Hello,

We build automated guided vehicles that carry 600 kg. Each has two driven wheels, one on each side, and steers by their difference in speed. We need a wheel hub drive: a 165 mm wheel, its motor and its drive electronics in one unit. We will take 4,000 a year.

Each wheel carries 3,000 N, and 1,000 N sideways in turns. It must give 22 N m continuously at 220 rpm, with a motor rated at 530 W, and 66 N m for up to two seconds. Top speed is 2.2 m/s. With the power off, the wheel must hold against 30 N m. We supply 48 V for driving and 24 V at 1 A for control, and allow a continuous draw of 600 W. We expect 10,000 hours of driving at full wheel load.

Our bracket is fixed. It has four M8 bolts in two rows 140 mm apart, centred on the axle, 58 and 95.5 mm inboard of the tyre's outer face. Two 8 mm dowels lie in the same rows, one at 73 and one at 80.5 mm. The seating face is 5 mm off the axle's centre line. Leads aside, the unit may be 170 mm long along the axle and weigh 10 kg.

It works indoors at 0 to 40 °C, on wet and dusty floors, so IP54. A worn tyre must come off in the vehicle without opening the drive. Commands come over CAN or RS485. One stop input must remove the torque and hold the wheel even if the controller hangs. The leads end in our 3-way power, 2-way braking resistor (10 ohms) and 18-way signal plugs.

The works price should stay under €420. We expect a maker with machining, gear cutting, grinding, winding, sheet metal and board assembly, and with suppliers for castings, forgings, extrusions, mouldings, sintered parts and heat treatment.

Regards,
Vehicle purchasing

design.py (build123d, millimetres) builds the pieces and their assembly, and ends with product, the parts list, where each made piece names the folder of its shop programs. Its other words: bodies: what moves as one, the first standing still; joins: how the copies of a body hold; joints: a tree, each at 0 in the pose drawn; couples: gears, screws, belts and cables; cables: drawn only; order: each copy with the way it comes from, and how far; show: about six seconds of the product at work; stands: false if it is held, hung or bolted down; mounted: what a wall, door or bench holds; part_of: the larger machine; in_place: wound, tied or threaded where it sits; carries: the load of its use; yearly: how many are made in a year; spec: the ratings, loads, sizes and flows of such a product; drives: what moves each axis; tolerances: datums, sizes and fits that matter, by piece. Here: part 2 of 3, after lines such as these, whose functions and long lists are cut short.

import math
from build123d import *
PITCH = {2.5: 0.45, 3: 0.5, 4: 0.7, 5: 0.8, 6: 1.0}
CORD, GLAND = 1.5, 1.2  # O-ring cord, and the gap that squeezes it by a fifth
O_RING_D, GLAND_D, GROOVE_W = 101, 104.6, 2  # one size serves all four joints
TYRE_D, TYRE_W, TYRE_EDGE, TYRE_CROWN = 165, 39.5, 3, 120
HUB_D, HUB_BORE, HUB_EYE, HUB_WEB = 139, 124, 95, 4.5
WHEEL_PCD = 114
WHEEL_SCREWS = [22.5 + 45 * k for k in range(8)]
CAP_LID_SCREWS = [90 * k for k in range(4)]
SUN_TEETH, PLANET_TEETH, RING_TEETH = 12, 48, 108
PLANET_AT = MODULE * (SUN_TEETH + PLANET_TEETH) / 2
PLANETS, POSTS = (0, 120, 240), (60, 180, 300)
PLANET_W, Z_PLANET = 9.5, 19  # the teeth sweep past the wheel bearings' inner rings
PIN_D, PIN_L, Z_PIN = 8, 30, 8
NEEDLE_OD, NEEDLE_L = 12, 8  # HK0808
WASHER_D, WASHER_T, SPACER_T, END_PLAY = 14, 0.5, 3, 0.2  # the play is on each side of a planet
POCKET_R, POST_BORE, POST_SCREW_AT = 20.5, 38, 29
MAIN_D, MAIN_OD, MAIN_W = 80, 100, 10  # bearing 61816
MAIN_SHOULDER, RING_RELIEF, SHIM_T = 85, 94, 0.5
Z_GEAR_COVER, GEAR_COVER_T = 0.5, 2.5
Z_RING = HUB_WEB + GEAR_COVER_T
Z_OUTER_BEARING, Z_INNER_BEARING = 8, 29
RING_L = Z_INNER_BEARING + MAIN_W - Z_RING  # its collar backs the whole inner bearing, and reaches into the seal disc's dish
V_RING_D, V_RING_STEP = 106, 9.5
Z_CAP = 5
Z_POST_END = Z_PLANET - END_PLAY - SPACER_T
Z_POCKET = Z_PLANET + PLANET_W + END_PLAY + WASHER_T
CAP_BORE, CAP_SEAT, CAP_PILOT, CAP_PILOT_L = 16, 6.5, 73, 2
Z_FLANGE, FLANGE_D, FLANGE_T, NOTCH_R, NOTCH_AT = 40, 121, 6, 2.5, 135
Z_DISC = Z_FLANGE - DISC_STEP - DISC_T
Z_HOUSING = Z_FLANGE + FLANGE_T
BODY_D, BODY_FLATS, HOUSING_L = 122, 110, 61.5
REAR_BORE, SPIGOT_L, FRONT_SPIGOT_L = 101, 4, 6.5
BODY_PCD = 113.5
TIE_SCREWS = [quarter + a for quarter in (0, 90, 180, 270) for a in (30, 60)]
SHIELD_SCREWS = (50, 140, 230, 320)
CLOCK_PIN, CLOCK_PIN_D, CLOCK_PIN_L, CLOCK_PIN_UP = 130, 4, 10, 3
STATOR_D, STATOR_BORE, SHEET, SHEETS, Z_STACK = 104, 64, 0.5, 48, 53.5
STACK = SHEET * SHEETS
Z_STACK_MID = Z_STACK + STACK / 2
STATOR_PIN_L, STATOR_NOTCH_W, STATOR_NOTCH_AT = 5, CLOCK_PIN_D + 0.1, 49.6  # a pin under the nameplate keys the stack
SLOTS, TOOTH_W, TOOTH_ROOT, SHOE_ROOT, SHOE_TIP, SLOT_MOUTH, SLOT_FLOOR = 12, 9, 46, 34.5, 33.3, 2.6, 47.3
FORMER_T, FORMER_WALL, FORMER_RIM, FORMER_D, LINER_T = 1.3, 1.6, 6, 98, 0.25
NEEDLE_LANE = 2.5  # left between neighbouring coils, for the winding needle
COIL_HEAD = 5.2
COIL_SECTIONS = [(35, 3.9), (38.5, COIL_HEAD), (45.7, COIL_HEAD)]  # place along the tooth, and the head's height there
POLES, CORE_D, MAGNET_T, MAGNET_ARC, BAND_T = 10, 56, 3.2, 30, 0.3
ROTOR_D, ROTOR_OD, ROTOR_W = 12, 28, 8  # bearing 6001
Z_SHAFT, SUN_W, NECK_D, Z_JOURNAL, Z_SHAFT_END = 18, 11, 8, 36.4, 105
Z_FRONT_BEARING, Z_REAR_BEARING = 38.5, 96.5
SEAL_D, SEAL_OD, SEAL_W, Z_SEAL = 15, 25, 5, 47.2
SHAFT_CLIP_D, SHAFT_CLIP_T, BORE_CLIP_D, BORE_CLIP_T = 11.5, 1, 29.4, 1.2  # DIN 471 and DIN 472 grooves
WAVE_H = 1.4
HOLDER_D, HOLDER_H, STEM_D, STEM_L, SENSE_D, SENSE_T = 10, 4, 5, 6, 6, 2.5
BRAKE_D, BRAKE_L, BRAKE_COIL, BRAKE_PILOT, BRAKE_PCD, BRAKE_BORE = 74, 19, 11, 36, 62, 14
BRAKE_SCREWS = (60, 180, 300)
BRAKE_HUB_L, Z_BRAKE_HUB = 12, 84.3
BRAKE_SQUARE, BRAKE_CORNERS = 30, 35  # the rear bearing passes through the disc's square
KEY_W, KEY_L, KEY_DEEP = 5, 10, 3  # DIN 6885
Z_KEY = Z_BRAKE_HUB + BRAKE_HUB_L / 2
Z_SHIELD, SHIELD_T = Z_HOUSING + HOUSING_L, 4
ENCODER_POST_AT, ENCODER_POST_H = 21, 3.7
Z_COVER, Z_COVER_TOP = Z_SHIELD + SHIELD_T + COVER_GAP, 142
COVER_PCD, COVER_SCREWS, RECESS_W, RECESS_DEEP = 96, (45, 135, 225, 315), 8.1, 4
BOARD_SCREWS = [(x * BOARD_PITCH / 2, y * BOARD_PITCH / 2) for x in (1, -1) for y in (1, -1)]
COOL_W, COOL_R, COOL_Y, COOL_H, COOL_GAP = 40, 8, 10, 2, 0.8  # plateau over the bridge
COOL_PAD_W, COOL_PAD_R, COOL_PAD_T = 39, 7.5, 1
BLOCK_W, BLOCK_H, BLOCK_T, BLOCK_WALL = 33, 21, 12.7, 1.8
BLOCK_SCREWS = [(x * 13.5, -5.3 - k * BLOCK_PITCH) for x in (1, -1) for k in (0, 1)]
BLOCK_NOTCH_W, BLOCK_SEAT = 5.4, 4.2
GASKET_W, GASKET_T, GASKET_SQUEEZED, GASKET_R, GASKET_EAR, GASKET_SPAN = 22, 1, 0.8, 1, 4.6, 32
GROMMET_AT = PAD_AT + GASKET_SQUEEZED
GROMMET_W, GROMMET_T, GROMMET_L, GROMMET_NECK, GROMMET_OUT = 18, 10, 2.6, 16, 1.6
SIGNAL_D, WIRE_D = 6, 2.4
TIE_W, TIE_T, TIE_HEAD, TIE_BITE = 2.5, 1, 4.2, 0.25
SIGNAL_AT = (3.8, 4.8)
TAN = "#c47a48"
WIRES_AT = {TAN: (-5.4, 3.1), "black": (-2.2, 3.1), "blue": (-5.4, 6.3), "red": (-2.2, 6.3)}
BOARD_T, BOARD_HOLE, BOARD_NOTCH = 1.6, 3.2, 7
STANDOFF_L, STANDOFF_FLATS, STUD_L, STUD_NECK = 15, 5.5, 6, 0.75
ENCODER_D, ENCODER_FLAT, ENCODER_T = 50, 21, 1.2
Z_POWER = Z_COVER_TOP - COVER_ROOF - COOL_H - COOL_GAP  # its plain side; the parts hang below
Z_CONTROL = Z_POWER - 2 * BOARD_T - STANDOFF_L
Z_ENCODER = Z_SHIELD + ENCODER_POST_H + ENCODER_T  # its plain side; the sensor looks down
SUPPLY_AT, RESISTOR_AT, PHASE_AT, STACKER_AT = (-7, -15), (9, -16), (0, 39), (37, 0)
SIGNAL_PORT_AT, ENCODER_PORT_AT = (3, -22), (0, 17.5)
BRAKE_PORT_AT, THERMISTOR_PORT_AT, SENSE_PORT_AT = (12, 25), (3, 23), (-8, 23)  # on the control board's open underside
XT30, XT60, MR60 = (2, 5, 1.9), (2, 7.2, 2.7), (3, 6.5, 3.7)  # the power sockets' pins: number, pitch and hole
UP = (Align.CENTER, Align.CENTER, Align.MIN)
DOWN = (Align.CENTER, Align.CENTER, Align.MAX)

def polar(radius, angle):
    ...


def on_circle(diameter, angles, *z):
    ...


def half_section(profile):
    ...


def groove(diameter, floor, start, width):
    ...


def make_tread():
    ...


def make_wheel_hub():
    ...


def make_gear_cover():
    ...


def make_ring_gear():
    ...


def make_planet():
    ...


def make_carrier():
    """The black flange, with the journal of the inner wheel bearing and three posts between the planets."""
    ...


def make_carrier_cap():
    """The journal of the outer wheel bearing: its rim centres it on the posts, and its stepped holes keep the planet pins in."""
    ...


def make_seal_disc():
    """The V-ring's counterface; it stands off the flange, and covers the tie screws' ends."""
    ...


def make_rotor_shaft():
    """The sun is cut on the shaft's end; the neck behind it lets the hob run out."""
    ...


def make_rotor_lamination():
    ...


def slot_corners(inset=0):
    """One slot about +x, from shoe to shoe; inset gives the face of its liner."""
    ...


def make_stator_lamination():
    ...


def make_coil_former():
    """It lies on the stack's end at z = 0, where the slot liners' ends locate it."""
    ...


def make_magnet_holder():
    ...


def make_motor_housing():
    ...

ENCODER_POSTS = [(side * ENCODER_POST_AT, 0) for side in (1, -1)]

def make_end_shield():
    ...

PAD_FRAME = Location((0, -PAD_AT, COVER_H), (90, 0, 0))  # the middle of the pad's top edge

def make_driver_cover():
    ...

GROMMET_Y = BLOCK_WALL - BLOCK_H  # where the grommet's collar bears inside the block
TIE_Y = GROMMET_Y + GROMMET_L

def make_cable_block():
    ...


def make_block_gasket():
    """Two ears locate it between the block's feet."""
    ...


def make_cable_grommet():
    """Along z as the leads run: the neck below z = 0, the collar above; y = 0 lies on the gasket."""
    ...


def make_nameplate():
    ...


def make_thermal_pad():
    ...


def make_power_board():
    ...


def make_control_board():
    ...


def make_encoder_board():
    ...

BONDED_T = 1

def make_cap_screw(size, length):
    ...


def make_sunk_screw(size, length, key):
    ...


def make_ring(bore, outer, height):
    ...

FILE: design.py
def make_lock_washer():
    """As it lies under a tightened head."""
    with BuildPart() as washer:
        add(make_ring(5.1, 8.8, LOCK_T))
        Box(5, 0.5, LOCK_T, align=(Align.MIN, Align.CENTER, Align.MIN), mode=Mode.SUBTRACT)
    return washer.part


def make_pin(diameter, length):
    with BuildPart() as pin:
        Cylinder(diameter / 2, length, align=UP)
        chamfer(pin.edges().filter_by(GeomType.CIRCLE), 0.07 * diameter)
    return pin.part


def make_o_ring():
    with BuildPart() as ring:
        Torus((O_RING_D + CORD) / 2, CORD / 2)
    return ring.part


def make_race(bore, outer, width, circle, ball):
    """One ring of a ball bearing, with the balls' groove and without the seals"""
    with BuildPart() as race:
        revolve(half_section([(bore, 0, 0.3), (outer, 0, 0.3), (outer, width, 0.3), (bore, width, 0.3)]), Axis.Z)
        with Locations((0, 0, width / 2)):
            Torus(circle / 2, 0.51 * ball, mode=Mode.SUBTRACT)
    return race.part


def make_balls(width, circle, ball, count):
    with BuildPart() as balls:
        with Locations((0, 0, width / 2)):
            add(make_ring(circle - 0.35 * ball, circle + 0.35 * ball, 0.6 * ball))  # the cage
            with PolarLocations(circle / 2, count):
                Sphere(ball / 2)
    return balls.part


def make_needle_bearing():
    """A drawn cup with its caged needles."""
    with BuildPart() as bearing:
        revolve(half_section([(PIN_D + 0.6, 0), (NEEDLE_OD, 0, 0.3), (NEEDLE_OD, NEEDLE_L, 0.3), (PIN_D + 0.6, NEEDLE_L),
                              *groove(PIN_D + 0.6, NEEDLE_OD - 1.4, NEEDLE_L - 0.5, 1 - NEEDLE_L)]), Axis.Z)
        with Locations((0, 0, NEEDLE_L / 2)):
            with PolarLocations(PIN_D / 2 + 0.76, 15):
                Cylinder(0.75, NEEDLE_L - 1.6)
    return bearing.part


def make_shaft_seal():
    """DIN 3760 type A: the air side lies on z = 0."""
    room = SEAL_OD - SEAL_D
    case = [(0.93, 0), (1, 0.1), (1, 0.9), (0.93, 1), (0.76, 1), (0.72, 0.95), (0.72, 0.28)]
    lip = [(0.3, 0.28), (0.25, 0.42), (0.3, 0.56), (0.3, 0.76), (0.36, 0.8), (0.36, 0.88), (0.3, 0.95), (0.23, 0.95), (0, 0.72), (0.205, 0.28), (0.22, 0)]
    with BuildPart() as seal:
        revolve(half_section([(SEAL_D + a * room, b * SEAL_W) for a, b in case] + [(SEAL_D + 2 * a * SEAL_W, b * SEAL_W) for a, b in lip]), Axis.Z)
    return seal.part


def make_v_ring():
    """Its bore is drawn a fiftieth under its seat, and its lip a tenth into the seal disc."""
    lip = Z_DISC - (Z_RING + RING_L - V_RING_STEP) + 0.1
    with BuildPart() as ring:
        revolve(half_section([(V_RING_D + 2 * r, z) for r, z in ((-1.1, 0), (6, 0), (4.5, 3.6), (1.6, 3.8), (6.5, lip - 0.8), (6.2, lip), (5.6, lip), (0, 4.8), (-1.1, 4.8))]), Axis.Z)
    return ring.part


def make_bonded_seal():
    """A steel ring whose rubber lip stands proud of both faces."""
    lip = [(3.6, -0.12), (4.2, -0.12), (4.8, 0), (7.5, 0)]
    with BuildPart() as seal:
        revolve(half_section([*lip, *[(d, BONDED_T - z) for d, z in lip[::-1]]]), Axis.Z)
    return seal.part


def make_bore_circlip():
    outer = BORE_CLIP_D / 2
    with BuildPart() as clip:
        with BuildSketch():
            Circle(outer)
            with Locations((0, -0.6)):
                Circle(outer - 2.3, mode=Mode.SUBTRACT)
            with Locations((4.7, 2.9 - outer), (-4.7, 2.9 - outer)):
                Circle(2)
                Circle(1, mode=Mode.SUBTRACT)
            Rectangle(5.4, BORE_CLIP_D, align=(Align.CENTER, Align.MAX), mode=Mode.SUBTRACT)
            Circle(outer, mode=Mode.INTERSECT)
        extrude(amount=BORE_CLIP_T)
    return clip.part


def make_shaft_circlip():
    inner = SHAFT_CLIP_D / 2
    with BuildPart() as clip:
        with BuildSketch():
            with Locations((0, 0.35)):
                Circle(inner + 1.45)
            with Locations((3.2, -0.9 - inner), (-3.2, -0.9 - inner)):
                Circle(1.7)
                Circle(0.85, mode=Mode.SUBTRACT)
            Circle(inner, mode=Mode.SUBTRACT)
            Rectangle(3.2, 2 * SHAFT_CLIP_D, align=(Align.CENTER, Align.MAX), mode=Mode.SUBTRACT)
        extrude(amount=SHAFT_CLIP_T)
    return clip.part


def make_wave_washer():
    """Three waves, at the working height."""
    def rim(radius):
        rise = (WAVE_H - 0.3) / 2
        return Edge.make_spline([(*polar(radius, a), rise + rise * math.cos(math.radians(3 * a))) for a in range(0, 360, 10)], periodic=True)

    with BuildPart() as washer:
        extrude(Face.make_surface_from_curves(rim(11.5), rim(ROTOR_OD / 2 - 0.02)), amount=0.3, dir=(0, 0, 1))
    return washer.part


def make_key():
    with BuildPart() as key:
        with BuildSketch(Plane.YZ):
            SlotOverall(KEY_L, KEY_W, rotation=90)
        extrude(amount=KEY_W)
    return key.part


def make_magnet():
    with BuildPart() as magnet:
        with BuildSketch(Plane.XZ.rotated((0, 0, -MAGNET_ARC / 2))):
            with Locations((CORE_D / 2, 0)):
                Rectangle(MAGNET_T, STACK, align=(Align.MIN, Align.MIN))
        revolve(axis=Axis.Z, revolution_arc=MAGNET_ARC)
    return magnet.part


def make_slot_liner():
    """Its ends stand out of the stack, through the coil formers; z = 0 is the middle of the stack."""
    with BuildPart() as liner:
        with BuildSketch():
            Polygon(*slot_corners(), *slot_corners(LINER_T)[::-1], align=None)
        extrude(amount=STACK / 2 + FORMER_T, both=True)
    return liner.part


def make_coil():
    """The turns round the tooth on +x, as one solid; z = 0 is the middle of the stack"""
    with BuildPart() as coil:
        for x, head in COIL_SECTIONS:
            with BuildSketch(Plane.YZ.offset(x)):
                RectangleRounded(2 * x * math.tan(math.pi / SLOTS) - NEEDLE_LANE, STACK + 2 * (FORMER_T + head), 3.5)
        loft(ruled=True)
        Box(2 * STATOR_D, TOOTH_W + 2 * LINER_T, STACK + 2 * FORMER_T, mode=Mode.SUBTRACT)
    return coil.part


def make_thermistor():
    with BuildPart() as bead:
        Box(3, 6, 1.5, align=UP)
        fillet(bead.edges().filter_by(Axis.Z), 1)
    return bead.part


def make_brake_body():
    """Coil body, spacers and end plate; z = 0 is the face that bolts to the end shield."""
    with BuildPart() as body:
        revolve(half_section([(BRAKE_PILOT, 0, 0.5), (BRAKE_D, 0, 0.5), (BRAKE_D, -BRAKE_COIL), (BRAKE_PILOT, -BRAKE_COIL)]), Axis.Z)
        with Locations((0, 0, -BRAKE_L)):
            add(make_ring(BRAKE_PILOT, BRAKE_D, 2))
            with PolarLocations(BRAKE_D / 2 - 4, 3):
                Cylinder(3, BRAKE_L - BRAKE_COIL, align=UP)
        with Locations(*on_circle(BRAKE_PCD, BRAKE_SCREWS, 0)):
            Cylinder(2, BRAKE_COIL - 1, align=DOWN, mode=Mode.SUBTRACT)
    return body.part


def make_brake_armature():
    with BuildPart() as plate:
        with Locations((0, 0, -BRAKE_COIL - 3.2)):
            add(make_ring(BRAKE_PILOT, BRAKE_D - 1, 3))
        with PolarLocations(BRAKE_D / 2 - 4, 3):
            Hole(3.1)
    return plate.part


def brake_square(play=0):
    with BuildSketch() as square:
        Rectangle(BRAKE_SQUARE + play, BRAKE_SQUARE + play)
        Circle(BRAKE_CORNERS / 2 + 2 * play, mode=Mode.INTERSECT)
    return square.sketch


def make_brake_disc():
    with BuildPart() as disc:
        with BuildSketch(Plane.XY.offset(2 - BRAKE_L)):
            Circle(BRAKE_D / 2 - 8)
            add(brake_square(0.1), mode=Mode.SUBTRACT)
        extrude(amount=BRAKE_L - BRAKE_COIL - 5.2)
    return disc.part


def make_brake_hub():
    """The square's chamfer leads it into the disc; the round end stops on the rear bearing's inner ring."""
    with BuildPart() as hub:
        extrude(brake_square(), BRAKE_HUB_L / 2)
        chamfer(hub.edges().group_by(Axis.Z)[-1], 0.8)
        revolve(half_section([(0, 0), (24, 0), (24, BRAKE_HUB_L, 2), (0, BRAKE_HUB_L)]), Axis.Z)
        Hole(BRAKE_BORE / 2)
        Box(BRAKE_BORE / 2 + 2.3, KEY_W, 3 * BRAKE_L, align=(Align.MIN, Align.CENTER, Align.CENTER), mode=Mode.SUBTRACT)
    return hub.part


def make_standoff():
    with BuildPart() as standoff:
        Cylinder(0.59 * STANDOFF_FLATS, STANDOFF_L, align=UP)
        chamfer(standoff.edges().filter_by(GeomType.CIRCLE), 0.08 * STANDOFF_FLATS)
        with BuildSketch():
            RegularPolygon(STANDOFF_FLATS / 2, 6, major_radius=False, rotation=30)
        extrude(amount=STANDOFF_L, mode=Mode.INTERSECT)
        with Locations((0, 0, STANDOFF_L)):
            Cylinder(3 / 2, STUD_L, align=DOWN, mode=Mode.SUBTRACT)
        revolve(half_section([(0, -STUD_L), (3, -STUD_L, 0.3), (3, -STUD_NECK), (2.35, -STUD_NECK), (2.35, 0), (0, 0)]), Axis.Z)
    return standoff.part


def make_side_connector(width, height, behind, socket, plug):
    """A board socket with its plug, which leaves toward +y; the origin is the middle of its pins, on the board."""
    with BuildPart() as pair:
        with Locations((0, -behind)):
            Box(width, behind + socket, height, align=(Align.CENTER, Align.MIN, Align.MIN))
        with Locations((0, socket, 0.4)):
            Box(width - 0.8, plug, height - 0.8, align=(Align.CENTER, Align.MIN, Align.MIN))
    return pair.part


PHASE_PLUG_W, PHASE_PLUG_T, PHASE_PLUG_H = 21.5, 8.2, 25


def make_phase_connector():
    """An upright socket with its plug; the leads leave through one end of the plug's cap."""
    with BuildPart() as pair:
        with BuildSketch():
            RectangleRounded(PHASE_PLUG_W, PHASE_PLUG_T, 2)
        extrude(amount=PHASE_PLUG_H - 6)
        Box(PHASE_PLUG_W - 4, PHASE_PLUG_T, PHASE_PLUG_H, align=UP)
    return pair.part


def make_cable_tie():
    """Drawn tight round the five leads, in the grommet's coordinates, with its head toward the cover's window."""
    left, right = min(x for x, _ in WIRES_AT.values()) - WIRE_D / 2 + TIE_BITE, SIGNAL_AT[0] + SIGNAL_D / 2 - TIE_BITE
    with BuildPart() as tie:
        with BuildSketch():
            with Locations(((left + right) / 2, -SIGNAL_AT[1])):
                RectangleRounded(right - left + 2 * TIE_T, SIGNAL_D + 2 * TIE_T, WIRE_D / 2 + TIE_T)
                RectangleRounded(right - left, SIGNAL_D, WIRE_D / 2, mode=Mode.SUBTRACT)
        extrude(amount=TIE_W)
        with Locations((0, SIGNAL_D / 2 - SIGNAL_AT[1] + TIE_T)):
            Box(TIE_HEAD, TIE_HEAD - TIE_T, TIE_HEAD, align=(Align.CENTER, Align.MIN, Align.MIN))
    return tie.part


STACK_PITCH, STACK_WAYS, STACK_SOCKET_H = 2.54, (2, 8), 8.5


def make_stacking_header():
    """Its pins reach 6 into the socket."""
    with BuildPart() as header:
        Box(*[STACK_PITCH * n for n in STACK_WAYS], 2.5, align=UP)
        with GridLocations(STACK_PITCH, STACK_PITCH, *STACK_WAYS):
            Box(0.64, 0.64, STANDOFF_L - STACK_SOCKET_H + 6, align=UP)
    return header.part


def make_stacking_socket():
    with BuildPart() as socket:
        Box(*[STACK_PITCH * n for n in STACK_WAYS], STACK_SOCKET_H, align=UP)
        with Locations((0, 0, STACK_SOCKET_H)):
            with GridLocations(STACK_PITCH, STACK_PITCH, *STACK_WAYS):
                Box(1, 1, 7, align=DOWN, mode=Mode.SUBTRACT)
    return socket.part


def make_round_pin_plug(ways):
    """A latching plug at 6.35 pitch; the leads come in at -y."""
    with BuildPart() as plug:
        Box(6.35 * ways + 1.3, 27, 7.5, align=UP)
        with Locations(*[(side * (6.35 * ways / 2 + 2.2), 3, 2) for side in (1, -1)]):
            Box(1.2, 16, 3.5, align=UP)  # latches
        with Locations((0, -4, 2)):
            Box(6.35 * ways + 4.4, 2, 3.5, align=UP)
        with Locations(*[Location((6.35 * (k - (ways - 1) / 2), 13.5, 3.75), (90, 0, 0)) for k in range(ways)]):
            Hole(2.3, 10)
    return plug.part


def make_signal_plug():
    """Eighteen ways in two rows, with a key on one side; the cable comes in at -y."""
    with BuildPart() as plug:
        Box(24, 15, 7, align=UP)
        with Locations((0, 2, 7)):
            Box(1.5, 9, 1.2, align=UP)
        with Locations((13, 0, 1.5), (-13, 0, 1.5)):
            Box(2, 10, 4, align=UP)
        with BuildSketch(Plane.XZ.offset(-7.5)):
            with Locations((0, 3.5)):
                with GridLocations(2.5, 3, 9, 2):
                    Rectangle(1, 1.6)
        extrude(amount=6, mode=Mode.SUBTRACT)
    return plug.part


# ---------------------------------------------------------------- where things stand
LOCK_T = 1.6
MAIN_CIRCLE, MAIN_BALL, ROTOR_CIRCLE, ROTOR_BALL = 90, 5, 20, 4.5
Z_SHIELD_TOP = Z_SHIELD + SHIELD_T
Z_COIL_TOP = Z_STACK + STACK + FORMER_T + COIL_HEAD
Z_BRAKE, Z_POWER_PARTS, Z_CONTROL_PARTS = Z_SHIELD - SPIGOT_L, Z_POWER - BOARD_T, Z_CONTROL + BOARD_T
Z_GROMMET, Z_TIE = Z_COVER_TOP + GROMMET_Y, Z_COVER_TOP + TIE_Y
BLOCK = Pos(0, 0, Z_COVER) * PAD_FRAME
THERMISTOR_ON = 180
THERMISTOR_AT = polar(42, THERMISTOR_ON)
POWER_PLUG_AT, RESISTOR_PLUG_AT, SIGNAL_PLUG_AT = (-52, 128), (-27, 138), (-83, 118)


def up(z, x=0, y=0):
    return Location((x, y, z))


def down(z, x=0, y=0):
    """Turned over about y."""
    return Location((x, y, z), (0, 180, 0))


if __name__ == "__main__":
    planet, needles, pin, thrust_washer = make_planet(), make_needle_bearing(), make_pin(PIN_D, PIN_L), make_ring(PIN_D + 0.1, WASHER_D, WASHER_T)
    spacer, liner = make_ring(PIN_D + 0.1, WASHER_D, SPACER_T), make_slot_liner()
    main_outer = make_race(MAIN_CIRCLE + 0.6 * MAIN_BALL, MAIN_OD, MAIN_W, MAIN_CIRCLE, MAIN_BALL)
    main_inner = make_race(MAIN_D, MAIN_CIRCLE - 0.6 * MAIN_BALL, MAIN_W, MAIN_CIRCLE, MAIN_BALL)
    main_balls = make_balls(MAIN_W, MAIN_CIRCLE, MAIN_BALL, 33)
    rotor_outer = make_race(ROTOR_CIRCLE + 0.6 * ROTOR_BALL, ROTOR_OD, ROTOR_W, ROTOR_CIRCLE, ROTOR_BALL)
    rotor_inner = make_race(ROTOR_D, ROTOR_CIRCLE - 0.6 * ROTOR_BALL, ROTOR_W, ROTOR_CIRCLE, ROTOR_BALL)
    rotor_balls = make_balls(ROTOR_W, ROTOR_CIRCLE, ROTOR_BALL, 8)
    stator_sheet, rotor_sheet, former, coil, magnet = make_stator_lamination(), make_rotor_lamination(), make_coil_former(), make_coil(), make_magnet()
    wheel_screw, lid_screw, lock_washer = make_sunk_screw(5, 16, 3), make_sunk_screw(3, 8, 2), make_lock_washer()
    cap_screw, tie_screw, m4_screw = make_cap_screw(6, 12), make_cap_screw(5, 75), make_cap_screw(4, 12)
    cover_screw, board_screw, block_screw = make_cap_screw(3, 30), make_cap_screw(3, 6), make_cap_screw(2.5, 8)
    o_ring, standoff = make_o_ring(), make_standoff()
    sense_port, bonded_seal = make_side_connector(8, 2.9, 2, 2.6, 2), make_bonded_seal()
    planet_places = on_circle(2 * PLANET_AT, PLANETS)
    main_levels, rotor_levels = (Z_OUTER_BEARING, Z_INNER_BEARING), (Z_FRONT_BEARING, Z_REAR_BEARING)
    assembly = Compound(children=[
        up(Z_HOUSING) * make_motor_housing(),  # Motor housing-1
        up(Z_SHIELD) * make_end_shield(),  # End shield-1
        up(Z_COVER) * make_driver_cover(),  # Driver cover-1
        BLOCK * make_cable_block(),  # Cable block-1
        BLOCK * Pos(0, 0, (GASKET_SQUEEZED - GASKET_T) / 2) * make_block_gasket(),  # Block gasket-1
        up(Z_GROMMET, 0, -GROMMET_AT) * make_cable_grommet(),  # Cable grommet-1
        up(Z_TIE, 0, -GROMMET_AT) * make_cable_tie(),  # Cable tie-1
        Location((0, -BODY_FLATS / 2, Z_HOUSING + HOUSING_L / 2 - 0.5), (90, 0, 0)) * make_nameplate(),  # Nameplate-1
        up(Z_FLANGE) * make_carrier(),  # Carrier-1
        up(Z_CAP) * make_carrier_cap(),  # Carrier cap-1
        up(Z_DISC) * make_seal_disc(),  # Seal disc-1
        up(0) * make_tread(),  # Tread-1
        up(0) * make_wheel_hub(),  # Wheel hub-1
        up(Z_GEAR_COVER) * make_gear_cover(),  # Gear cover-1
        up(Z_RING) * make_ring_gear(),  # Ring gear-1
        up(Z_RING + RING_L - V_RING_STEP) * make_v_ring(),  # V-ring seal-1
        *[up(Z_PLANET, *p) * Rot(0, 0, 180 / PLANET_TEETH) * planet for p in planet_places],  # Planet gear
        *[up(Z_PLANET + (PLANET_W - NEEDLE_L) / 2, *p) * needles for p in planet_places],  # Needle bearing
        *[up(Z_PIN, *p) * pin for p in planet_places],  # Planet pin
        *[up(Z_POCKET - WASHER_T, *p) * thrust_washer for p in planet_places],  # Thrust washer
        *[up(Z_POST_END, *p) * spacer for p in planet_places],  # Thrust spacer
        *[up(z) * main_outer for z in main_levels],  # Wheel bearing outer ring
        *[up(z) * main_inner for z in main_levels],  # Wheel bearing inner ring
        *[up(z) * main_balls for z in main_levels],  # Wheel bearing balls
        up(Z_OUTER_BEARING - SHIM_T) * make_ring(MAIN_D + 0.2, MAIN_SHOULDER + 1, SHIM_T),  # Bearing shim-1
        up(Z_SHAFT) * make_rotor_shaft(),  # Rotor shaft-1
        *[up(Z_STACK + STACK - (k + 1) * SHEET) * rotor_sheet for k in range(SHEETS)],  # Rotor lamination
        *[up(Z_STACK) * Rot(0, 0, 360 * k / POLES) * magnet for k in range(POLES)],  # Rotor magnet
        up(Z_STACK) * make_ring(CORE_D + 2 * MAGNET_T, CORE_D + 2 * (MAGNET_T + BAND_T), STACK),  # Rotor banding-1
        *[up(Z_STACK + k * SHEET) * stator_sheet for k in range(SHEETS)],  # Stator lamination
        *[place * former for place in (up(Z_STACK + STACK), down(Z_STACK))],  # Coil former
        *[up(Z_STACK_MID) * Rot(0, 0, 360 * (k + 0.5) / SLOTS) * liner for k in range(SLOTS)],  # Slot liner
        Location((0, 0.1 - BODY_FLATS / 2, Z_STACK_MID), (-90, 0, 0)) * make_pin(CLOCK_PIN_D, STATOR_PIN_L),  # Stator pin-1
        *[up(Z_STACK_MID) * Rot(0, 0, 360 * k / SLOTS) * coil for k in range(SLOTS)],  # Stator coil
        up(Z_COIL_TOP, *THERMISTOR_AT) * Rot(0, 0, THERMISTOR_ON) * make_thermistor(),  # Winding thermistor-1
        *[up(z) * rotor_outer for z in rotor_levels],  # Rotor bearing outer ring
        *[up(z) * rotor_inner for z in rotor_levels],  # Rotor bearing inner ring
        *[up(z) * rotor_balls for z in rotor_levels],  # Rotor bearing balls
        down(Z_SEAL + SEAL_W) * make_shaft_seal(),  # Shaft seal-1
        up(Z_FRONT_BEARING - BORE_CLIP_T) * make_bore_circlip(),  # Bore circlip-1
        up(Z_FRONT_BEARING - SHAFT_CLIP_T) * make_shaft_circlip(),  # Shaft circlip-1
        up(Z_REAR_BEARING + ROTOR_W) * make_wave_washer(),  # Wave washer-1
        up(Z_KEY, BRAKE_BORE / 2 - KEY_DEEP) * make_key(),  # Brake key-1
        up(Z_BRAKE) * make_brake_body(),  # Brake body-1
        up(Z_BRAKE) * make_brake_armature(),  # Brake armature-1
        up(Z_BRAKE) * make_brake_disc(),  # Brake disc-1
        up(Z_BRAKE_HUB) * make_brake_hub(),  # Brake hub-1
        up(Z_SHAFT_END) * make_magnet_holder(),  # Magnet holder-1
        up(Z_SHAFT_END + HOLDER_H - SENSE_T) * make_pin(SENSE_D, SENSE_T),  # Encoder magnet-1
        down(Z_ENCODER) * Rot(0, 0, 180) * make_encoder_board(),  # Encoder board-1
        up(Z_CONTROL) * make_control_board(),  # Control board-1
        down(Z_POWER) * make_power_board(),  # Power board-1
        up(Z_POWER - (COOL_PAD_T - COOL_GAP) / 2, 0, COOL_Y) * make_thermal_pad(),  # Thermal pad-1
        *[down(Z_POWER_PARTS, *p) * standoff for p in BOARD_SCREWS],  # Board standoff, thread lock
        down(Z_POWER_PARTS, *SUPPLY_AT) * Rot(0, 0, 180) * make_side_connector(15.5, 8.4, 1.85, 16.35, 7.65),  # Supply connector-1
        down(Z_POWER_PARTS, *RESISTOR_AT) * Rot(0, 0, 180) * make_side_connector(10.2, 5.2, 2, 13, 8),  # Resistor connector-1
        down(Z_POWER_PARTS, *PHASE_AT) * make_phase_connector(),  # Phase connector-1
        down(Z_POWER_PARTS, *STACKER_AT) * make_stacking_header(),  # Stacking header-1
        up(Z_CONTROL_PARTS, *STACKER_AT) * make_stacking_socket(),  # Stacking socket-1
        up(Z_CONTROL_PARTS, *SIGNAL_PORT_AT) * Rot(0, 0, 180) * make_side_connector(20, 5, 1.5, 8, 3),  # Signal connector-1
        down(Z_CONTROL, *BRAKE_PORT_AT) * Rot(0, 0, 180) * make_side_connector(5.9, 4.8, 1.4, 6.2, 2.5),  # Brake connector-1
        down(Z_CONTROL, *THERMISTOR_PORT_AT) * Rot(0, 0, 180) * make_side_connector(5.8, 4.3, 1.6, 2.5, 2.5),  # Thermistor connector-1
        *[place * sense_port for place in (down(Z_ENCODER - ENCODER_T, *ENCODER_PORT_AT), down(Z_CONTROL, *SENSE_PORT_AT) * Rot(0, 0, 180))],  # Encoder connector
        up(0, *POWER_PLUG_AT) * make_round_pin_plug(3),  # Power plug-1
        up(0, *RESISTOR_PLUG_AT) * make_round_pin_plug(2),  # Resistor plug-1
        up(0, *SIGNAL_PLUG_AT) * make_signal_plug(),  # Signal plug-1
        *[up(z) * o_ring for z in (Z_RING + GLAND / 2, Z_HOUSING + 1 + GROOVE_W / 2, Z_SHIELD - GLAND / 2, Z_COVER - GLAND / 2)],  # O-ring
        up(Z_SHIELD + CLOCK_PIN_UP - CLOCK_PIN_L, *polar(BODY_PCD / 2, CLOCK_PIN)) * make_pin(CLOCK_PIN_D, CLOCK_PIN_L),  # Shield dowel-1
        *[down(0, *p) * wheel_screw for p in on_circle(WHEEL_PCD, WHEEL_SCREWS)],  # Wheel screw, thread lock
        *[down(HUB_WEB, *p) * lid_screw for p in on_circle(WHEEL_PCD, CAP_LID_SCREWS)],  # Gear cover screw
        *[down(Z_CAP + CAP_SEAT, *p) * cap_screw for p in on_circle(2 * POST_SCREW_AT, POSTS)],  # Cap screw, thread lock
        *[up(Z_SHIELD_TOP, *p) * lock_washer for p in on_circle(BODY_PCD, TIE_SCREWS)],  # Lock washer
        *[up(Z_SHIELD_TOP + LOCK_T, *p) * tie_screw for p in on_circle(BODY_PCD, TIE_SCREWS)],  # Tie screw
        *[up(Z_SHIELD_TOP, *p) * m4_screw for p in on_circle(BODY_PCD, SHIELD_SCREWS)],  # Shield screw, thread lock
        *[up(Z_SHIELD, *p) * m4_screw for p in on_circle(BRAKE_PCD, BRAKE_SCREWS)],  # Brake screw, thread lock
        *[up(Z_COVER_TOP - RECESS_DEEP, *p) * bonded_seal for p in on_circle(COVER_PCD, COVER_SCREWS)],  # Bonded seal
        *[up(Z_COVER_TOP - RECESS_DEEP + BONDED_T, *p) * cover_screw for p in on_circle(COVER_PCD, COVER_SCREWS)],  # Cover screw, thread lock
        *[place * board_screw for place in [*[up(Z_ENCODER, *p) for p in ENCODER_POSTS], *[down(Z_CONTROL, *p) for p in BOARD_SCREWS]]],  # Board screw, thread lock
        *[BLOCK * Pos(x, y, BLOCK_SEAT) * block_screw for x, y in BLOCK_SCREWS],  # Block screw, thread lock
    ])


# ---------------------------------------------------------------- product
def copies(name, last, first=1):
    return [f"{name}-{k}" for k in range(first, last + 1)]


def put(names, way=None, travel=40):
    names = [names] if isinstance(names, str) else names
    return {"put": names, "from": way, "travel": travel} if way else {"put": names}


def bearing(name, k):
    return [f"{name} bearing {part}-{k}" for part in ("outer ring", "inner ring", "balls")]


def lead(diameter, finish, *stations):
    """A cable on the fixed body, through (place, heading) pairs."""
    return {"d": diameter, "finish": finish, "through": [["frame", list(at), list(Vector(heading).normalized())] for at, heading in stations]}


ABOVE, BELOW, FRONT, BACK = [0, 0, 1], [0, 0, -1], [0, -1, 0], [0, 1, 0]


def harness(x, out, drop, plug, reach):
    z, y, wide = 95.5 - drop, -GROMMET_AT - out, 5 - x
    return [((x, y, Z_GROMMET - BLOCK_WALL - GROMMET_OUT), BELOW),
            ((x - 3, y - 7, z + 6.5 + drop / 3), (-0.3, -0.7, -0.7)),
            ((x - 16, -84 - drop / 4, z + 0.5), (-0.75, -0.65, -0.1)),
            ((-37, -86 + wide / 3, z), (-0.9, 0.45, 0)),
            ((-63 + wide / 4, -53, z), (-0.56, 0.83, 0)),
            ((-88 + wide / 4, -6, z), (-0.2, 1, 0)),
            ((-78 + wide / 2, 48, z - 22), (0.3, 0.6, -0.75)),
            ((plug[0], plug[1] - reach, 3.7), BACK)]


def power_lead(colour, socket, pin, drop, plug, way):
    """From its pin, (x, y, z) off the middle of its socket's pins; the outer pair lies over the inner pair in the cover's window."""
    x, out = WIRES_AT[colour]
    y, bend = -GROMMET_AT - out, 3 * WIRE_D + 0.1
    level = Z_TIE + 0.8 + bend + WIRE_D * (out > GROMMET_T / 2)
    return lead(WIRE_D, f"{colour} plastic", (Vector(*socket, Z_POWER_PARTS) + pin, FRONT), ((x, y + bend, level), FRONT), ((x, y, level - bend), BELOW),
                *harness(x, out, drop, (plug[0] + way, plug[1]), 13.5))


def around(radius, angle, z, climb=0):
    """A station that heads counter-clockwise."""
    return (*polar(radius, angle), z), (*polar(1, angle + 90), climb)


def phase_lead(colour, lane, coil_angle, *round_the_brake):
    """From a coil's head through the end shield's slot, and on round its well: enough to lay the driver beside the motor, open side up."""
    rising, lying = 41.5 + 2.7 * lane, 39.3 + 2.7 * lane
    slot = [around(rising, a, z, 0.3) for a, z in (*round_the_brake, (165, Z_BRAKE - 1.7), (181, Z_SHIELD - SPIGOT_L / 2))]
    well = [around(rising, 200, Z_SHIELD + 1.7), *[around(lying, a, Z_SHIELD + 1.7) for a in (222, 265, 310, 360, 405)]]
    plug = (PHASE_AT[0] + PHASE_PLUG_W / 2 - 2, PHASE_AT[1] + 2.7 * lane, Z_POWER_PARTS - PHASE_PLUG_H + 1.6), (-1, 0, 0)
    return lead(2.6, f"{colour} plastic", around(42.6, coil_angle, Z_COIL_TOP, 0.6), *slot, *well, plug)

def twin_lead(diameter, colour, start, slot_angle, radius, inward, port):
    """Two cores, drawn as one, up the slot's outer side, round the well over the phase leads, and in to their socket"""
    z = Z_SHIELD + 5.5
    return lead(diameter, f"{colour} plastic", start, *[((*polar(46.2, slot_angle), height), ABOVE) for height in (Z_BRAKE - 0.5, Z_SHIELD + 1)],
                *[around(radius, a, z) for a in (217, 265, 320)], ((ENCODER_POST_AT, inward, z + 1), (-1, 0.1, 0)), (port, BACK))


def encoder_lead(lane):
    """Round the encoder board and back over it, to the control board's underside; a half twist there brings pin 1 to pin 1."""
    low = Z_ENCODER - ENCODER_T - 1.5
    turn = [around(29.5 + lane, a, z, climb) for a, z, climb in ((122, low + 0.3, 0.1), (160, Z_ENCODER + 0.2, 0.05), (205, Z_ENCODER + 0.8, 0))]
    back = [(Vector(at) + (-15, -9, 0), way) for at, way in (around(11 + lane, 280, Z_ENCODER + 1.2), around(11 + lane, 360, Z_ENCODER + 1.8))]
    on_edge = (SENSE_PORT_AT[0] + 2, 5, (Z_ENCODER + Z_CONTROL) / 2 + 0.85 * lane), (-0.15 * (1 + lane), 1, 0)
    return lead(0.8, "grey plastic", ((ENCODER_PORT_AT[0] + lane, ENCODER_PORT_AT[1] + 4.6, low), BACK), *turn, *back, on_edge,
                ((SENSE_PORT_AT[0] - lane, SENSE_PORT_AT[1] - 4.6, Z_CONTROL - 1.5), BACK))


def coil_link(start, end, rise=0):
    """The winding's wire from one coil's head to another's; long links are laced round the outside, one above the other."""
    way, steps = math.copysign(1, end - start), round(abs(end - start) / 30)
    radius, z = (47.5, Z_COIL_TOP + rise) if rise else (42.6, Z_COIL_TOP + 1.4)
    arc = [((*polar(radius, a), z), (*polar(way, a + 90), 0)) for a in (start + way * 30 * (k + 0.5) for k in range(steps))]
    head = [((*polar(44 if rise else 42.6, a), Z_COIL_TOP), (*polar(way, a + 90), slope)) for a, slope in ((start + 4 * way, 0.5), (end - 4 * way, -0.5))]
    return lead(1.3, "copper", head[0], *(arc[1:-1] if steps > 2 else arc), head[1])


SIGNAL_TOP = (SIGNAL_AT[0], -GROMMET_AT - SIGNAL_AT[1], Z_TIE + TIE_W + 0.3)  # where its jacket ends
MAIN_BEARING = "thin section ball bearing 61816-2RS C3, 80 x 100 x 10, radial, 12.7 kN"
ROTOR_BEARING = "deep groove ball bearing 6001-2RS C3, 12 x 28 x 8, 5.1 kN"
BRAKE = "spring-applied brake 4 N m, 24 V 16 W, for a square hub, 74 x 19"
HOUSING_PAINT = "#2e3034 paint"
STATOR_SHEETS, ROTOR_SHEETS = copies("Stator lamination", SHEETS), copies("Rotor lamination", SHEETS)
MAGNETS, COILS, LINERS = copies("Rotor magnet", POLES), copies("Stator coil", SLOTS), copies("Slot liner", SLOTS)
ON_POWER = ["Stacking header-1", "Supply connector-1", "Resistor connector-1", "Phase connector-1"]
ON_CONTROL, UNDER_CONTROL = ["Stacking socket-1", "Signal connector-1"], ["Brake connector-1", "Thermistor connector-1", "Encoder connector-2"]


def made(folder, material, finish):
    return {"folder": folder, "material": material, "finish": finish}


def bought(name, material, finish, grams, **more):
    return {"bought": name, "material": material, "finish": finish, "grams": grams, **more}


def fit(diameter, z, size, position=0.02, centre=(0, 0), ra=0.8):
    return {"at": [*centre, z], "d": diameter, "size": size, "position": position, "ra": ra}


def face_at(radius, angle, z, place):
    return {"at": [*polar(radius, angle), z], "place": place}


def drawing(seat, register, *features):
    """Datum A is the face at seat, datum B the diameter at register; both are (diameter, z)."""
    return {"general": "ISO 2768-mK", "datums": [[d / 2, 0, z] for d, z in (seat, register)], "features": list(features)}


def screw(name):
    return {"bought": name, "finish": "blackened steel"}


product = {
    "name": "Integrated servo wheel, hub drive module for automated guided vehicles",
    "yearly": 4000,
    "part_of": "automated guided vehicle",
    "stands": False,
    "mounted": ["Motor housing-1"],
    "pieces": {
        "Motor housing": made("motor_housing", "aluminium A356", HOUSING_PAINT),
        "End shield": made("end_shield", "aluminium A380", HOUSING_PAINT),
        "Driver cover": made("driver_cover", "aluminium A380", HOUSING_PAINT),
        "Cable block": made("cable_block", "PA6-GF30", "black plastic"),
        "Block gasket": made("block_gasket", "rubber NBR", "black rubber"),
        "Cable grommet": made("cable_grommet", "rubber NBR", "black rubber"),
        "Nameplate": made("nameplate", "PET", "#c9ccd4 plastic"),
        "Carrier": made("carrier", "steel C45", "blackened steel"),
        "Carrier cap": made("carrier_cap", "steel C45", "steel"),
        "Seal disc": made("seal_disc", "stainless steel 304", "stainless steel"),
        "Tread": made("tread", "rubber", "#f7a01e plastic"),  # cast polyurethane rubber, 85 Shore A
        "Wheel hub": made("wheel_hub", "steel C45", "zinc steel"),
        "Gear cover": made("gear_cover", "aluminium A380", "aluminium"),
        "Ring gear": made("ring_gear", "alloy steel 42CrMo4", "steel"),
        "Planet gear": made("planet_gear", "case-hardening steel 16MnCr5", "steel"),
        "Rotor shaft": made("rotor_shaft", "case-hardening steel 16MnCr5", "steel"),
        "Rotor lamination": made("rotor_lamination", "electrical steel M400-50A", "steel"),
        "Stator lamination": made("stator_lamination", "electrical steel M400-50A", "steel"),
        "Coil former": made("coil_former", "PBT-GF30 V0", "black plastic"),
        "Magnet holder": made("magnet_holder", "brass C360", "brass"),
        "Thermal pad": made("thermal_pad", "silicone", "#8fa3b8 plastic"),
        "Power board": made("power_board", "FR4", "green plastic"),
        "Control board": made("control_board", "FR4", "green plastic"),
        "Encoder board": made("encoder_board", "FR4", "green plastic"),
        "Stator coil": bought("enamelled copper wire 1.06, class F, 34 turns, two paths in parallel: motor winding 48 V 12.5 A", "copper", "copper", 23.4),
        "Slot liner": bought("aramid slot insulation paper, class H, strip 26.6 x 0.25", "aramid paper", "#e6dcc0 plastic", 0.3, flexible=True),
        "Rotor magnet": bought("NdFeB arc magnet N42SH, R28 x 3.2 x 24, 30 degrees", "NdFeB", "nickel", 8.9),
        "Rotor banding": bought("glass-fibre banding tape with epoxy, 24 x 0.3", "glass-fibre tape", "#d8c9a0 plastic", 2.6),
        "Winding thermistor": bought("NTC thermistor 10k, 150 C, with leads", "epoxy", "black plastic", 0.05),
        "Encoder magnet": bought("NdFeB disc magnet 6 x 2.5, magnetised across its diameter", "NdFeB", "nickel", 0.5),
        "Brake body": bought(BRAKE, "mild steel S235", "zinc steel", 336, threads=[
            {"male": False, "d": 4, "pitch": PITCH[4], "from": [*p, 0], "to": [*p, 1 - BRAKE_COIL]} for p in on_circle(BRAKE_PCD, BRAKE_SCREWS)]),
        "Brake armature": bought(BRAKE, "mild steel S235", "blackened steel", 74),
        "Brake disc": bought(BRAKE, "moulded friction material", "#5a4632 plastic", 10),
        "Brake hub": bought("square brake hub, 30 across flats, bore 14 with keyway, 12 long", "steel C45", "blackened steel", 44),
        "Wheel bearing outer ring": bought(MAIN_BEARING, "bearing steel", "ground steel", 70),
        "Wheel bearing inner ring": bought(MAIN_BEARING, "bearing steel", "ground steel", 62),
        "Wheel bearing balls": bought(MAIN_BEARING, "steel balls in a brass cage", "brass", 19),
        "Rotor bearing outer ring": bought(ROTOR_BEARING, "bearing steel", "ground steel", 11),
        "Rotor bearing inner ring": bought(ROTOR_BEARING, "bearing steel", "ground steel", 7),
        "Rotor bearing balls": bought(ROTOR_BEARING, "steel balls in a steel cage", "ground steel", 4),
        "Needle bearing": bought("drawn cup needle bearing HK0808, 8 x 12 x 8", "case-hardened sheet steel", "bright steel", 2.7),
        "Planet pin": bought("hardened ground pin 8 h6 x 30, for needle bearings", "hardened steel, 60 HRC", "ground steel", 11.8),
        "Shield dowel": bought("hardened dowel pin 4 m6 x 10, steel, ISO 8734", "hardened steel, 60 HRC", "ground steel", 1),
        "Stator pin": bought("hardened dowel pin 4 m6 x 5, steel", "hardened steel, 60 HRC", "ground steel", 0.5),
        "Thrust spacer": bought("hardened ground spacer washer 8 x 14 x 3, steel", "hardened steel", "steel", 2.4),
        "Thrust washer": bought("hardened shim ring 8 x 14 x 0.5, steel, DIN 988", "hardened steel", "steel", 0.4),
        "Bearing shim": bought("shim ring 80 x 86 x 0.5, steel, chosen from a set for the end play", "steel strip, cold rolled", "steel", 3),
        "Bore circlip": bought("bore circlip DIN 472 28 x 1.2, groove 29.4 x 1.3", "spring steel", "blackened steel", 1.8, flexible=True),
        "Shaft circlip": bought("shaft circlip DIN 471 12 x 1, groove 11.5 x 1.1", "spring steel", "blackened steel", 0.5, flexible=True),
        "Wave washer": bought("wave spring washer for bearing 6001, clings in its bore, 28 x 23 x 0.3, 40 N", "spring steel", "bright steel", 0.4, flexible=True),
        "Brake key": bought("parallel key DIN6885 A 5 x 5 x 10, steel C45", "steel C45", "bright steel", 1.8),
        "Shaft seal": bought("rotary shaft seal 15 x 25 x 5, type A, fkm", "rubber FKM", "#5a4632 rubber", 3.5),
        "V-ring seal": bought("V-ring lip seal VL-110, nbr", "rubber NBR", "black rubber", 11),
        "O-ring": {"bought": "ORING 101x1.5", "material": "rubber NBR"},
        "Bonded seal": bought("bonded seal M3, 3.6 x 7.5 x 1, nitrile", "rubber NBR", "black rubber", 0.2),  # a steel ring with a rubber lip
        "Board standoff, thread lock": bought("male-female hexagon standoff M3 x 15 + 6, 5.5 across flats, brass", "brass", "brass", 3.3, threads=[
            {"male": True, "d": 3, "pitch": PITCH[3], "from": [0, 0, -STUD_NECK], "to": [0, 0, -STUD_L]},
            {"male": False, "d": 3, "pitch": PITCH[3], "from": [0, 0, STANDOFF_L], "to": [0, 0, STANDOFF_L - STUD_L]}]),
        "Supply connector": bought("XT60PW-M board socket with its plug, 2 ways, 30 A, 60 A peak", "PA6", "yellow plastic", 7.5),
        "Resistor connector": bought("XT30PW-F board socket with its plug, 2 ways, 15 A, 30 A peak", "PA6", "yellow plastic", 2.5),
        "Phase connector": bought("MR60PB board socket with its plug, 3 ways, 30 A, 60 A peak", "PA6", "yellow plastic", 9),
        "Stacking header": bought("pin header 2 x 8, 2.54 pitch, pins 10 long", "PBT-GF30", "black plastic", 1.2),
        "Stacking socket": bought("pin socket 2 x 8, 2.54 pitch, 8.5 high", "PBT-GF30", "black plastic", 1.4),
        "Signal connector": bought("JST PHD 2 x 9 side-entry board socket with its plug, 3 A", "PA6", "white plastic", 2),
        "Brake connector": bought("JST PH 2-way side-entry board socket with its plug, 2 A", "PA6", "white plastic", 0.5),
        "Thermistor connector": bought("JST GH 2-way side-entry board socket with its plug, 1 A", "PA6", "white plastic", 0.3),
        "Encoder connector": bought("JST SH 6-way side-entry board socket with its plug, 1 A", "PA6", "white plastic", 0.3),
        "Cable tie": bought("cable tie 2.5 x 100, heat-stabilised nylon, 80 N", "PA6", "black plastic", 0.2, flexible=True),  # the leads' strain relief: it is shut in between the grommet and a rib of the block
        "Power plug": bought("latching power plug, 3 ways at 6.35, 48 V 19 A", "PA6", "white plastic", 5),
        "Resistor plug": bought("latching braking resistor plug, 2 ways at 6.35, 19 A", "PA6", "white plastic", 4),
        "Signal plug": bought("latching signal plug, 18 ways in two rows, 3 A", "PA6", "black plastic", 4),
        "Wheel screw, thread lock": {"bought": "ISO10642 M5x16"},
        "Gear cover screw": {"bought": "ISO10642 M3x8"},
        "Cap screw, thread lock": screw("ISO4762 M6x12"),
        "Lock washer": bought("spring lock washer M5 for socket heads, DIN 7980, 5.1 x 8.8 x 1.6", "spring steel", "blackened steel", 0.4),
        "Tie screw": screw("ISO4762 M5x75"),
        "Shield screw, thread lock": screw("ISO4762 M4x12"),
        "Brake screw, thread lock": screw("ISO4762 M4x12"),
        "Cover screw, thread lock": screw("ISO4762 M3x30"),
        "Board screw, thread lock": screw("ISO4762 M3x6"),
        "Block screw, thread lock": screw("ISO4762 M2.5x8"),
    },
    # Balls and needles roll between their rings, but are listed with the ring that turns
    "bodies": {
        "frame": ["Motor housing-1"],
        "wheel": ["Ring gear-1", "Tread-1", "Wheel hub-1", "Gear cover-1", "V-ring seal-1", "O-ring-1", *copies("Wheel bearing outer ring", 2), *copies("Wheel bearing balls", 2),
                  *copies("Wheel screw, thread lock", 8), *copies("Gear cover screw", 4)],
        **{f"planet {k}": [f"Planet gear-{k}", f"Needle bearing-{k}"] for k in (1, 2, 3)},
        "rotor": ["Rotor shaft-1", *ROTOR_SHEETS, *MAGNETS, "Rotor banding-1", *copies("Rotor bearing inner ring", 2), *copies("Rotor bearing balls", 2),
                  "Shaft circlip-1", "Brake key-1", "Brake hub-1", "Brake disc-1", "Magnet holder-1", "Encoder magnet-1"],
    },
    "joins": [
        ["Tread-1", "Wheel hub-1", "overmould"],
        ["Nameplate-1", "Motor housing-1", "glue"],
        ["Seal disc-1", "Carrier-1", "glue"],
        ["Thermal pad-1", "Driver cover-1", "glue"],  # self-adhesive
        ["Shield dowel-1", "Motor housing-1", "press"],
        ["Stator pin-1", "Motor housing-1", "press"],
        ["Shaft seal-1", "Carrier-1", "press"],
        ["V-ring seal-1", "Ring gear-1", "press"],  # it is stretched on, and holds by its own tension
        *[[name, "Carrier-1", "press"] for name in copies("Planet pin", 3)],
        *[[f"Needle bearing-{k}", f"Planet gear-{k}", "press"] for k in (1, 2, 3)],
        *[[name, "Ring gear-1", "press"] for name in copies("Wheel bearing outer ring", 2)],
        *[[name, "Rotor shaft-1", "press"] for name in copies("Rotor bearing inner ring", 2)],
        # The sheets are baked together by their varnish under a press, and each stack then goes to its seat as one
        *[[a, b, "glue"] for sheets in (STATOR_SHEETS, ROTOR_SHEETS) for a, b in zip(sheets, sheets[1:])],
        *[[name, "Motor housing-1", "press"] for name in STATOR_SHEETS],  # shrunk in
        *[[name, "Rotor shaft-1", "glue"] for name in ROTOR_SHEETS],
        *[[name, sheet, "glue"] for name in MAGNETS for sheet in ROTOR_SHEETS[2::14]],  # each is bonded along the whole stack
        *[["Rotor banding-1", name, "glue"] for name in MAGNETS],
        ["Coil former-1", STATOR_SHEETS[-1], "glue"],
        ["Coil former-2", STATOR_SHEETS[0], "glue"],
        *[[name, f"Coil former-{k}", "glue"] for name in COILS + LINERS for k in (1, 2)],  # potted under vacuum; the resin isn't drawn
        ["Winding thermistor-1", "Stator coil-7", "glue"],
        ["Magnet holder-1", "Rotor shaft-1", "glue"],
        ["Encoder magnet-1", "Magnet holder-1", "glue"],
        # Only the sockets are soldered; each one's plug is drawn as one piece with it
        *[[name, "Power board-1", "solder"] for name in ON_POWER],
        *[[name, "Control board-1", "solder"] for name in ON_CONTROL + UNDER_CONTROL],
        ["Encoder connector-1", "Encoder board-1", "solder"],
    ],
    "joints": [
        {"name": "wheel", "type": "hinge", "on": "frame", "moves": "wheel", "at": [0, 0, TYRE_W / 2], "axis": ABOVE},
        *[{"name": f"planet {k}", "type": "hinge", "on": "frame", "moves": f"planet {k}", "at": [*polar(PLANET_AT, a), Z_PLANET + PLANET_W / 2], "axis": ABOVE} for k, a in enumerate(PLANETS, 1)],
        {"name": "rotor", "type": "hinge", "on": "frame", "moves": "rotor", "at": [0, 0, Z_STACK_MID], "axis": ABOVE},
    ],
    "couples": [
        *[{"follows": f"planet {k}", "drive": "wheel", "ratio": RING_TEETH / PLANET_TEETH, "between": [f"Planet gear-{k}", "Ring gear-1"]} for k in (1, 2, 3)],
        {"follows": "rotor", "drive": "planet 1", "ratio": -PLANET_TEETH / SUN_TEETH, "between": ["Rotor shaft-1", "Planet gear-1"]},
    ],
    # 255 rpm at most, and 220 at rated torque. With warm magnets and 6 % lost in the gears, 12.5 A rms gives 23 N m and 40 A rms 68 N m.
    "drives": [{"joint": "wheel", "by": ["Stator coil-8", "Rotor magnet-1"], "rated": 22, "peak": 66, "speed": 255 * 6, "brake": True}],
    # Rails
    #   48 V (24 to 60), 12.5 A, fused outside at 20 A: power plug, red and black 16 AWG, supply connector, power board.
    #   12 V 0.1 A and 3.3 V 0.02 A, made on the power board: gate drivers and current amplifiers.
    #   24 V 1 A logic: signal plug pins 1 and 10, signal cable, control board; there 3.3 V 0.2 A.
    # Loads and inputs
    #   Motor, 12.5 A rms, and 40 A rms for seconds: MOSFET bridge on the power board, phase connector, three 14 AWG leads.
    #   Braking resistor, 10 ohms outside: chopper on the power board, resistor connector, brown and blue 16 AWG.
    #   Brake, 24 V 0.7 A to open and half that to hold: a switch in each of its leads on the control board, or forced release on pins 2 and 11;
    #     brake connector, twin lead.
    #   Winding thermistor: controller's converter, thermistor connector, twin lead.
    #   Encoder, 3.3 V SPI: controller, six single leads to the encoder board, each between pins of the same number.
    #   Emergency stop: isolated input 1 on pins 8 and 17. Without current it shuts the buffer between the controller and all six gates
    #     and both brake switches, so that the torque goes and the brake closes whatever the controller does.
    "cables": [
        power_lead("black", SUPPLY_AT, (-XT60[1] / 2, -24, -4.2), 7, POWER_PLUG_AT, 6.35),
        power_lead("red", SUPPLY_AT, (XT60[1] / 2, -24, -4.2), 5, POWER_PLUG_AT, -6.35),
        power_lead("blue", RESISTOR_AT, (XT30[1] / 2, -21, -2.6), 11, RESISTOR_PLUG_AT, -3.2),
        power_lead(TAN, RESISTOR_AT, (-XT30[1] / 2, -21, -2.6), 9, RESISTOR_PLUG_AT, 3.2),
        lead(SIGNAL_D, "#3c4042 plastic", (SIGNAL_TOP, BELOW), *harness(*SIGNAL_AT, 0, SIGNAL_PLUG_AT, 7.5)),
        *[lead(2, "grey plastic", ((SIGNAL_PORT_AT[0] + 5 * k, SIGNAL_PORT_AT[1] - 11, Z_CONTROL_PARTS + 2.5), FRONT),
               ((SIGNAL_TOP[0] + 2 * k, SIGNAL_TOP[1] + 6.5, SIGNAL_TOP[2] + 6.5), FRONT), ((SIGNAL_TOP[0] + 2 * k, *SIGNAL_TOP[1:]), BELOW)) for k in (-1, 0, 1)],  # its cores, drawn in three bunches
        phase_lead("blue", -1, 120),
        phase_lead("yellow", 0, 60, (115, Z_COIL_TOP + 9)),
        phase_lead("red", 1, 30, (70, Z_COIL_TOP + 7), (120, Z_COIL_TOP + 12)),
        *[coil_link(a, a + 30) for a in range(0, 360, 60)],  # neighbours in series
        *[coil_link(a, a + 180, rise) for a, rise in ((30, 2), (60, 3.6), (120, 5.2))],  # the opposite pair in parallel
        *[coil_link(*link, 6.8) for link in ((0, 90), (90, 150), (180, 270), (270, 330))],  # a star point for each path
        twin_lead(1.4, "red", ((*polar(BRAKE_D / 2, 194), Z_BRAKE - 7), (*polar(1, 194), 0)), 194, 42, 7.5, (BRAKE_PORT_AT[0], BRAKE_PORT_AT[1] - 8.7, Z_CONTROL - 2.4)),
        twin_lead(1.2, "white", ((*THERMISTOR_AT, Z_COIL_TOP + 1.5), ABOVE), 190, 40.3, 5.5, (THERMISTOR_PORT_AT[0], THERMISTOR_PORT_AT[1] - 5, Z_CONTROL - 2.1)),
        *[encoder_lead(k - 2.5) for k in range(6)],
    ],
    "order": [
        put("Motor housing-1"),
        put("Shield dowel-1", ABOVE),
        {"group": "stator", "steps": [
            put(STATOR_SHEETS[0]), *[put(name, ABOVE, 10) for name in STATOR_SHEETS[1:]],
            put(LINERS, ABOVE), put("Coil former-1", ABOVE), put("Coil former-2", BELOW),
            {"put": COILS, "in_place": "wound"},
            put("Winding thermistor-1", ABOVE)]},
        put("@stator", BELOW, 60),  # into the housing at 150 C
        put("Stator pin-1", FRONT, 20),
        {"group": "rotor", "steps": [
            put("Rotor shaft-1"), *[put(name, BELOW, 70) for name in ROTOR_SHEETS],
            *[put(name, [*polar(1, 360 * k / POLES), 0], 20) for k, name in enumerate(MAGNETS)],
            {"put": ["Rotor banding-1"], "in_place": "wound"},
            put("Brake key-1", [1, 0, 0], 20), put("Brake hub-1", ABOVE), put(bearing("Rotor", 2), ABOVE)]},
        *[{"group": f"planet {k}", "steps": [put(f"Planet gear-{k}"), put(f"Needle bearing-{k}", ABOVE, 20)]} for k in (1, 2, 3)],
        {"group": "ring", "steps": [put("Ring gear-1"), put(bearing("Wheel", 2), ABOVE), put("V-ring seal-1", ABOVE, 20)]},
        {"group": "cap", "steps": [put("Carrier cap-1"), put("Bearing shim-1", ABOVE, 20)]},
        {"group": "reducer", "steps": [
            put("Carrier-1"), put("Shaft seal-1", ABOVE), put("O-ring-2", ABOVE), put(bearing("Rotor", 1), BELOW), put("Bore circlip-1", BELOW),
            put("@rotor", ABOVE, 60), put("Shaft circlip-1", BELOW),
            put("Seal disc-1", BELOW), put(copies("Planet pin", 3), BELOW), put("@ring", BELOW, 50), put(copies("Thrust washer", 3), BELOW),
            *[put(f"@planet {k}", BELOW) for k in (1, 2, 3)],
            put(copies("Thrust spacer", 3), BELOW), put(bearing("Wheel", 1), BELOW), put("@cap", BELOW), put(copies("Cap screw, thread lock", 3), BELOW),
            put("O-ring-1", BELOW), put("Gear cover-1", BELOW), put(copies("Gear cover screw", 4), BELOW)]},  # closed on grease, which isn't drawn
        put("@reducer", BELOW, 80),  # on a guide, against the magnets' pull
        {"group": "shield", "steps": [
            put("End shield-1"), put("Wave washer-1", BELOW), put(["Brake body-1", "Brake armature-1", "Brake disc-1"], BELOW), put(copies("Brake screw, thread lock", 3), ABOVE)]},
        put("O-ring-3", ABOVE),
        put("@shield", ABOVE),  # with the brake released and the plugs led through the slot; the wheel is turned until the hub finds the disc
        put(copies("Shield screw, thread lock", 4), ABOVE),
        put(copies("Lock washer", 8), ABOVE),
        put(copies("Tie screw", 8), ABOVE, 90),
        {"group": "target", "steps": [put("Magnet holder-1"), put("Encoder magnet-1", ABOVE, 10)]},
        put("@target", ABOVE),
        {"group": "encoder", "steps": [put("Encoder board-1"), put("Encoder connector-1", BELOW, 10)]},
        put("@encoder", ABOVE),
        put(copies("Board screw, thread lock", 2), ABOVE),
        put("O-ring-4", ABOVE),
        {"group": "power", "steps": [put("Power board-1"), put(ON_POWER, BELOW, 30)]},
        {"group": "control", "steps": [put("Control board-1"), put(ON_CONTROL, ABOVE, 30), put(UNDER_CONTROL, BELOW, 10)]},
        {"group": "driver", "steps": [
            put("Driver cover-1"), put("Thermal pad-1", BELOW), put("@power", BELOW), put(copies("Board standoff, thread lock", 4), BELOW),
            put("@control", BELOW), put(copies("Board screw, thread lock", 6, 3), BELOW),
            put("Block gasket-1", FRONT), put("Cable grommet-1", FRONT), {"put": ["Cable tie-1"], "in_place": "tied"},
            put("Cable block-1", FRONT), put(copies("Block screw, thread lock", 4), FRONT)]},
        put("@driver", ABOVE, 50),  # plugged to the motor while it lies beside it, open side up
        put(copies("Bonded seal", 4), ABOVE),
        put(copies("Cover screw, thread lock", 4), ABOVE, 50),
        put(["Power plug-1", "Resistor plug-1", "Signal plug-1"], BACK),  # they come with the grommet, on the finished harness
        {"group": "tyre", "steps": [put("Wheel hub-1"), {"put": ["Tread-1"], "in_place": "poured"}]},
        put("@tyre", BELOW, 50),
        put(copies("Wheel screw, thread lock", 8), BELOW),
        put("Nameplate-1", FRONT, 20),
    ],
    "show": [{"move": {"wheel": 90}, "seconds": 1}, {"move": {"wheel": 540}, "seconds": 2.5, "steady": True},
             {"move": {"wheel": 600}, "seconds": 0.7}, {"move": {"wheel": 240}, "seconds": 2}],
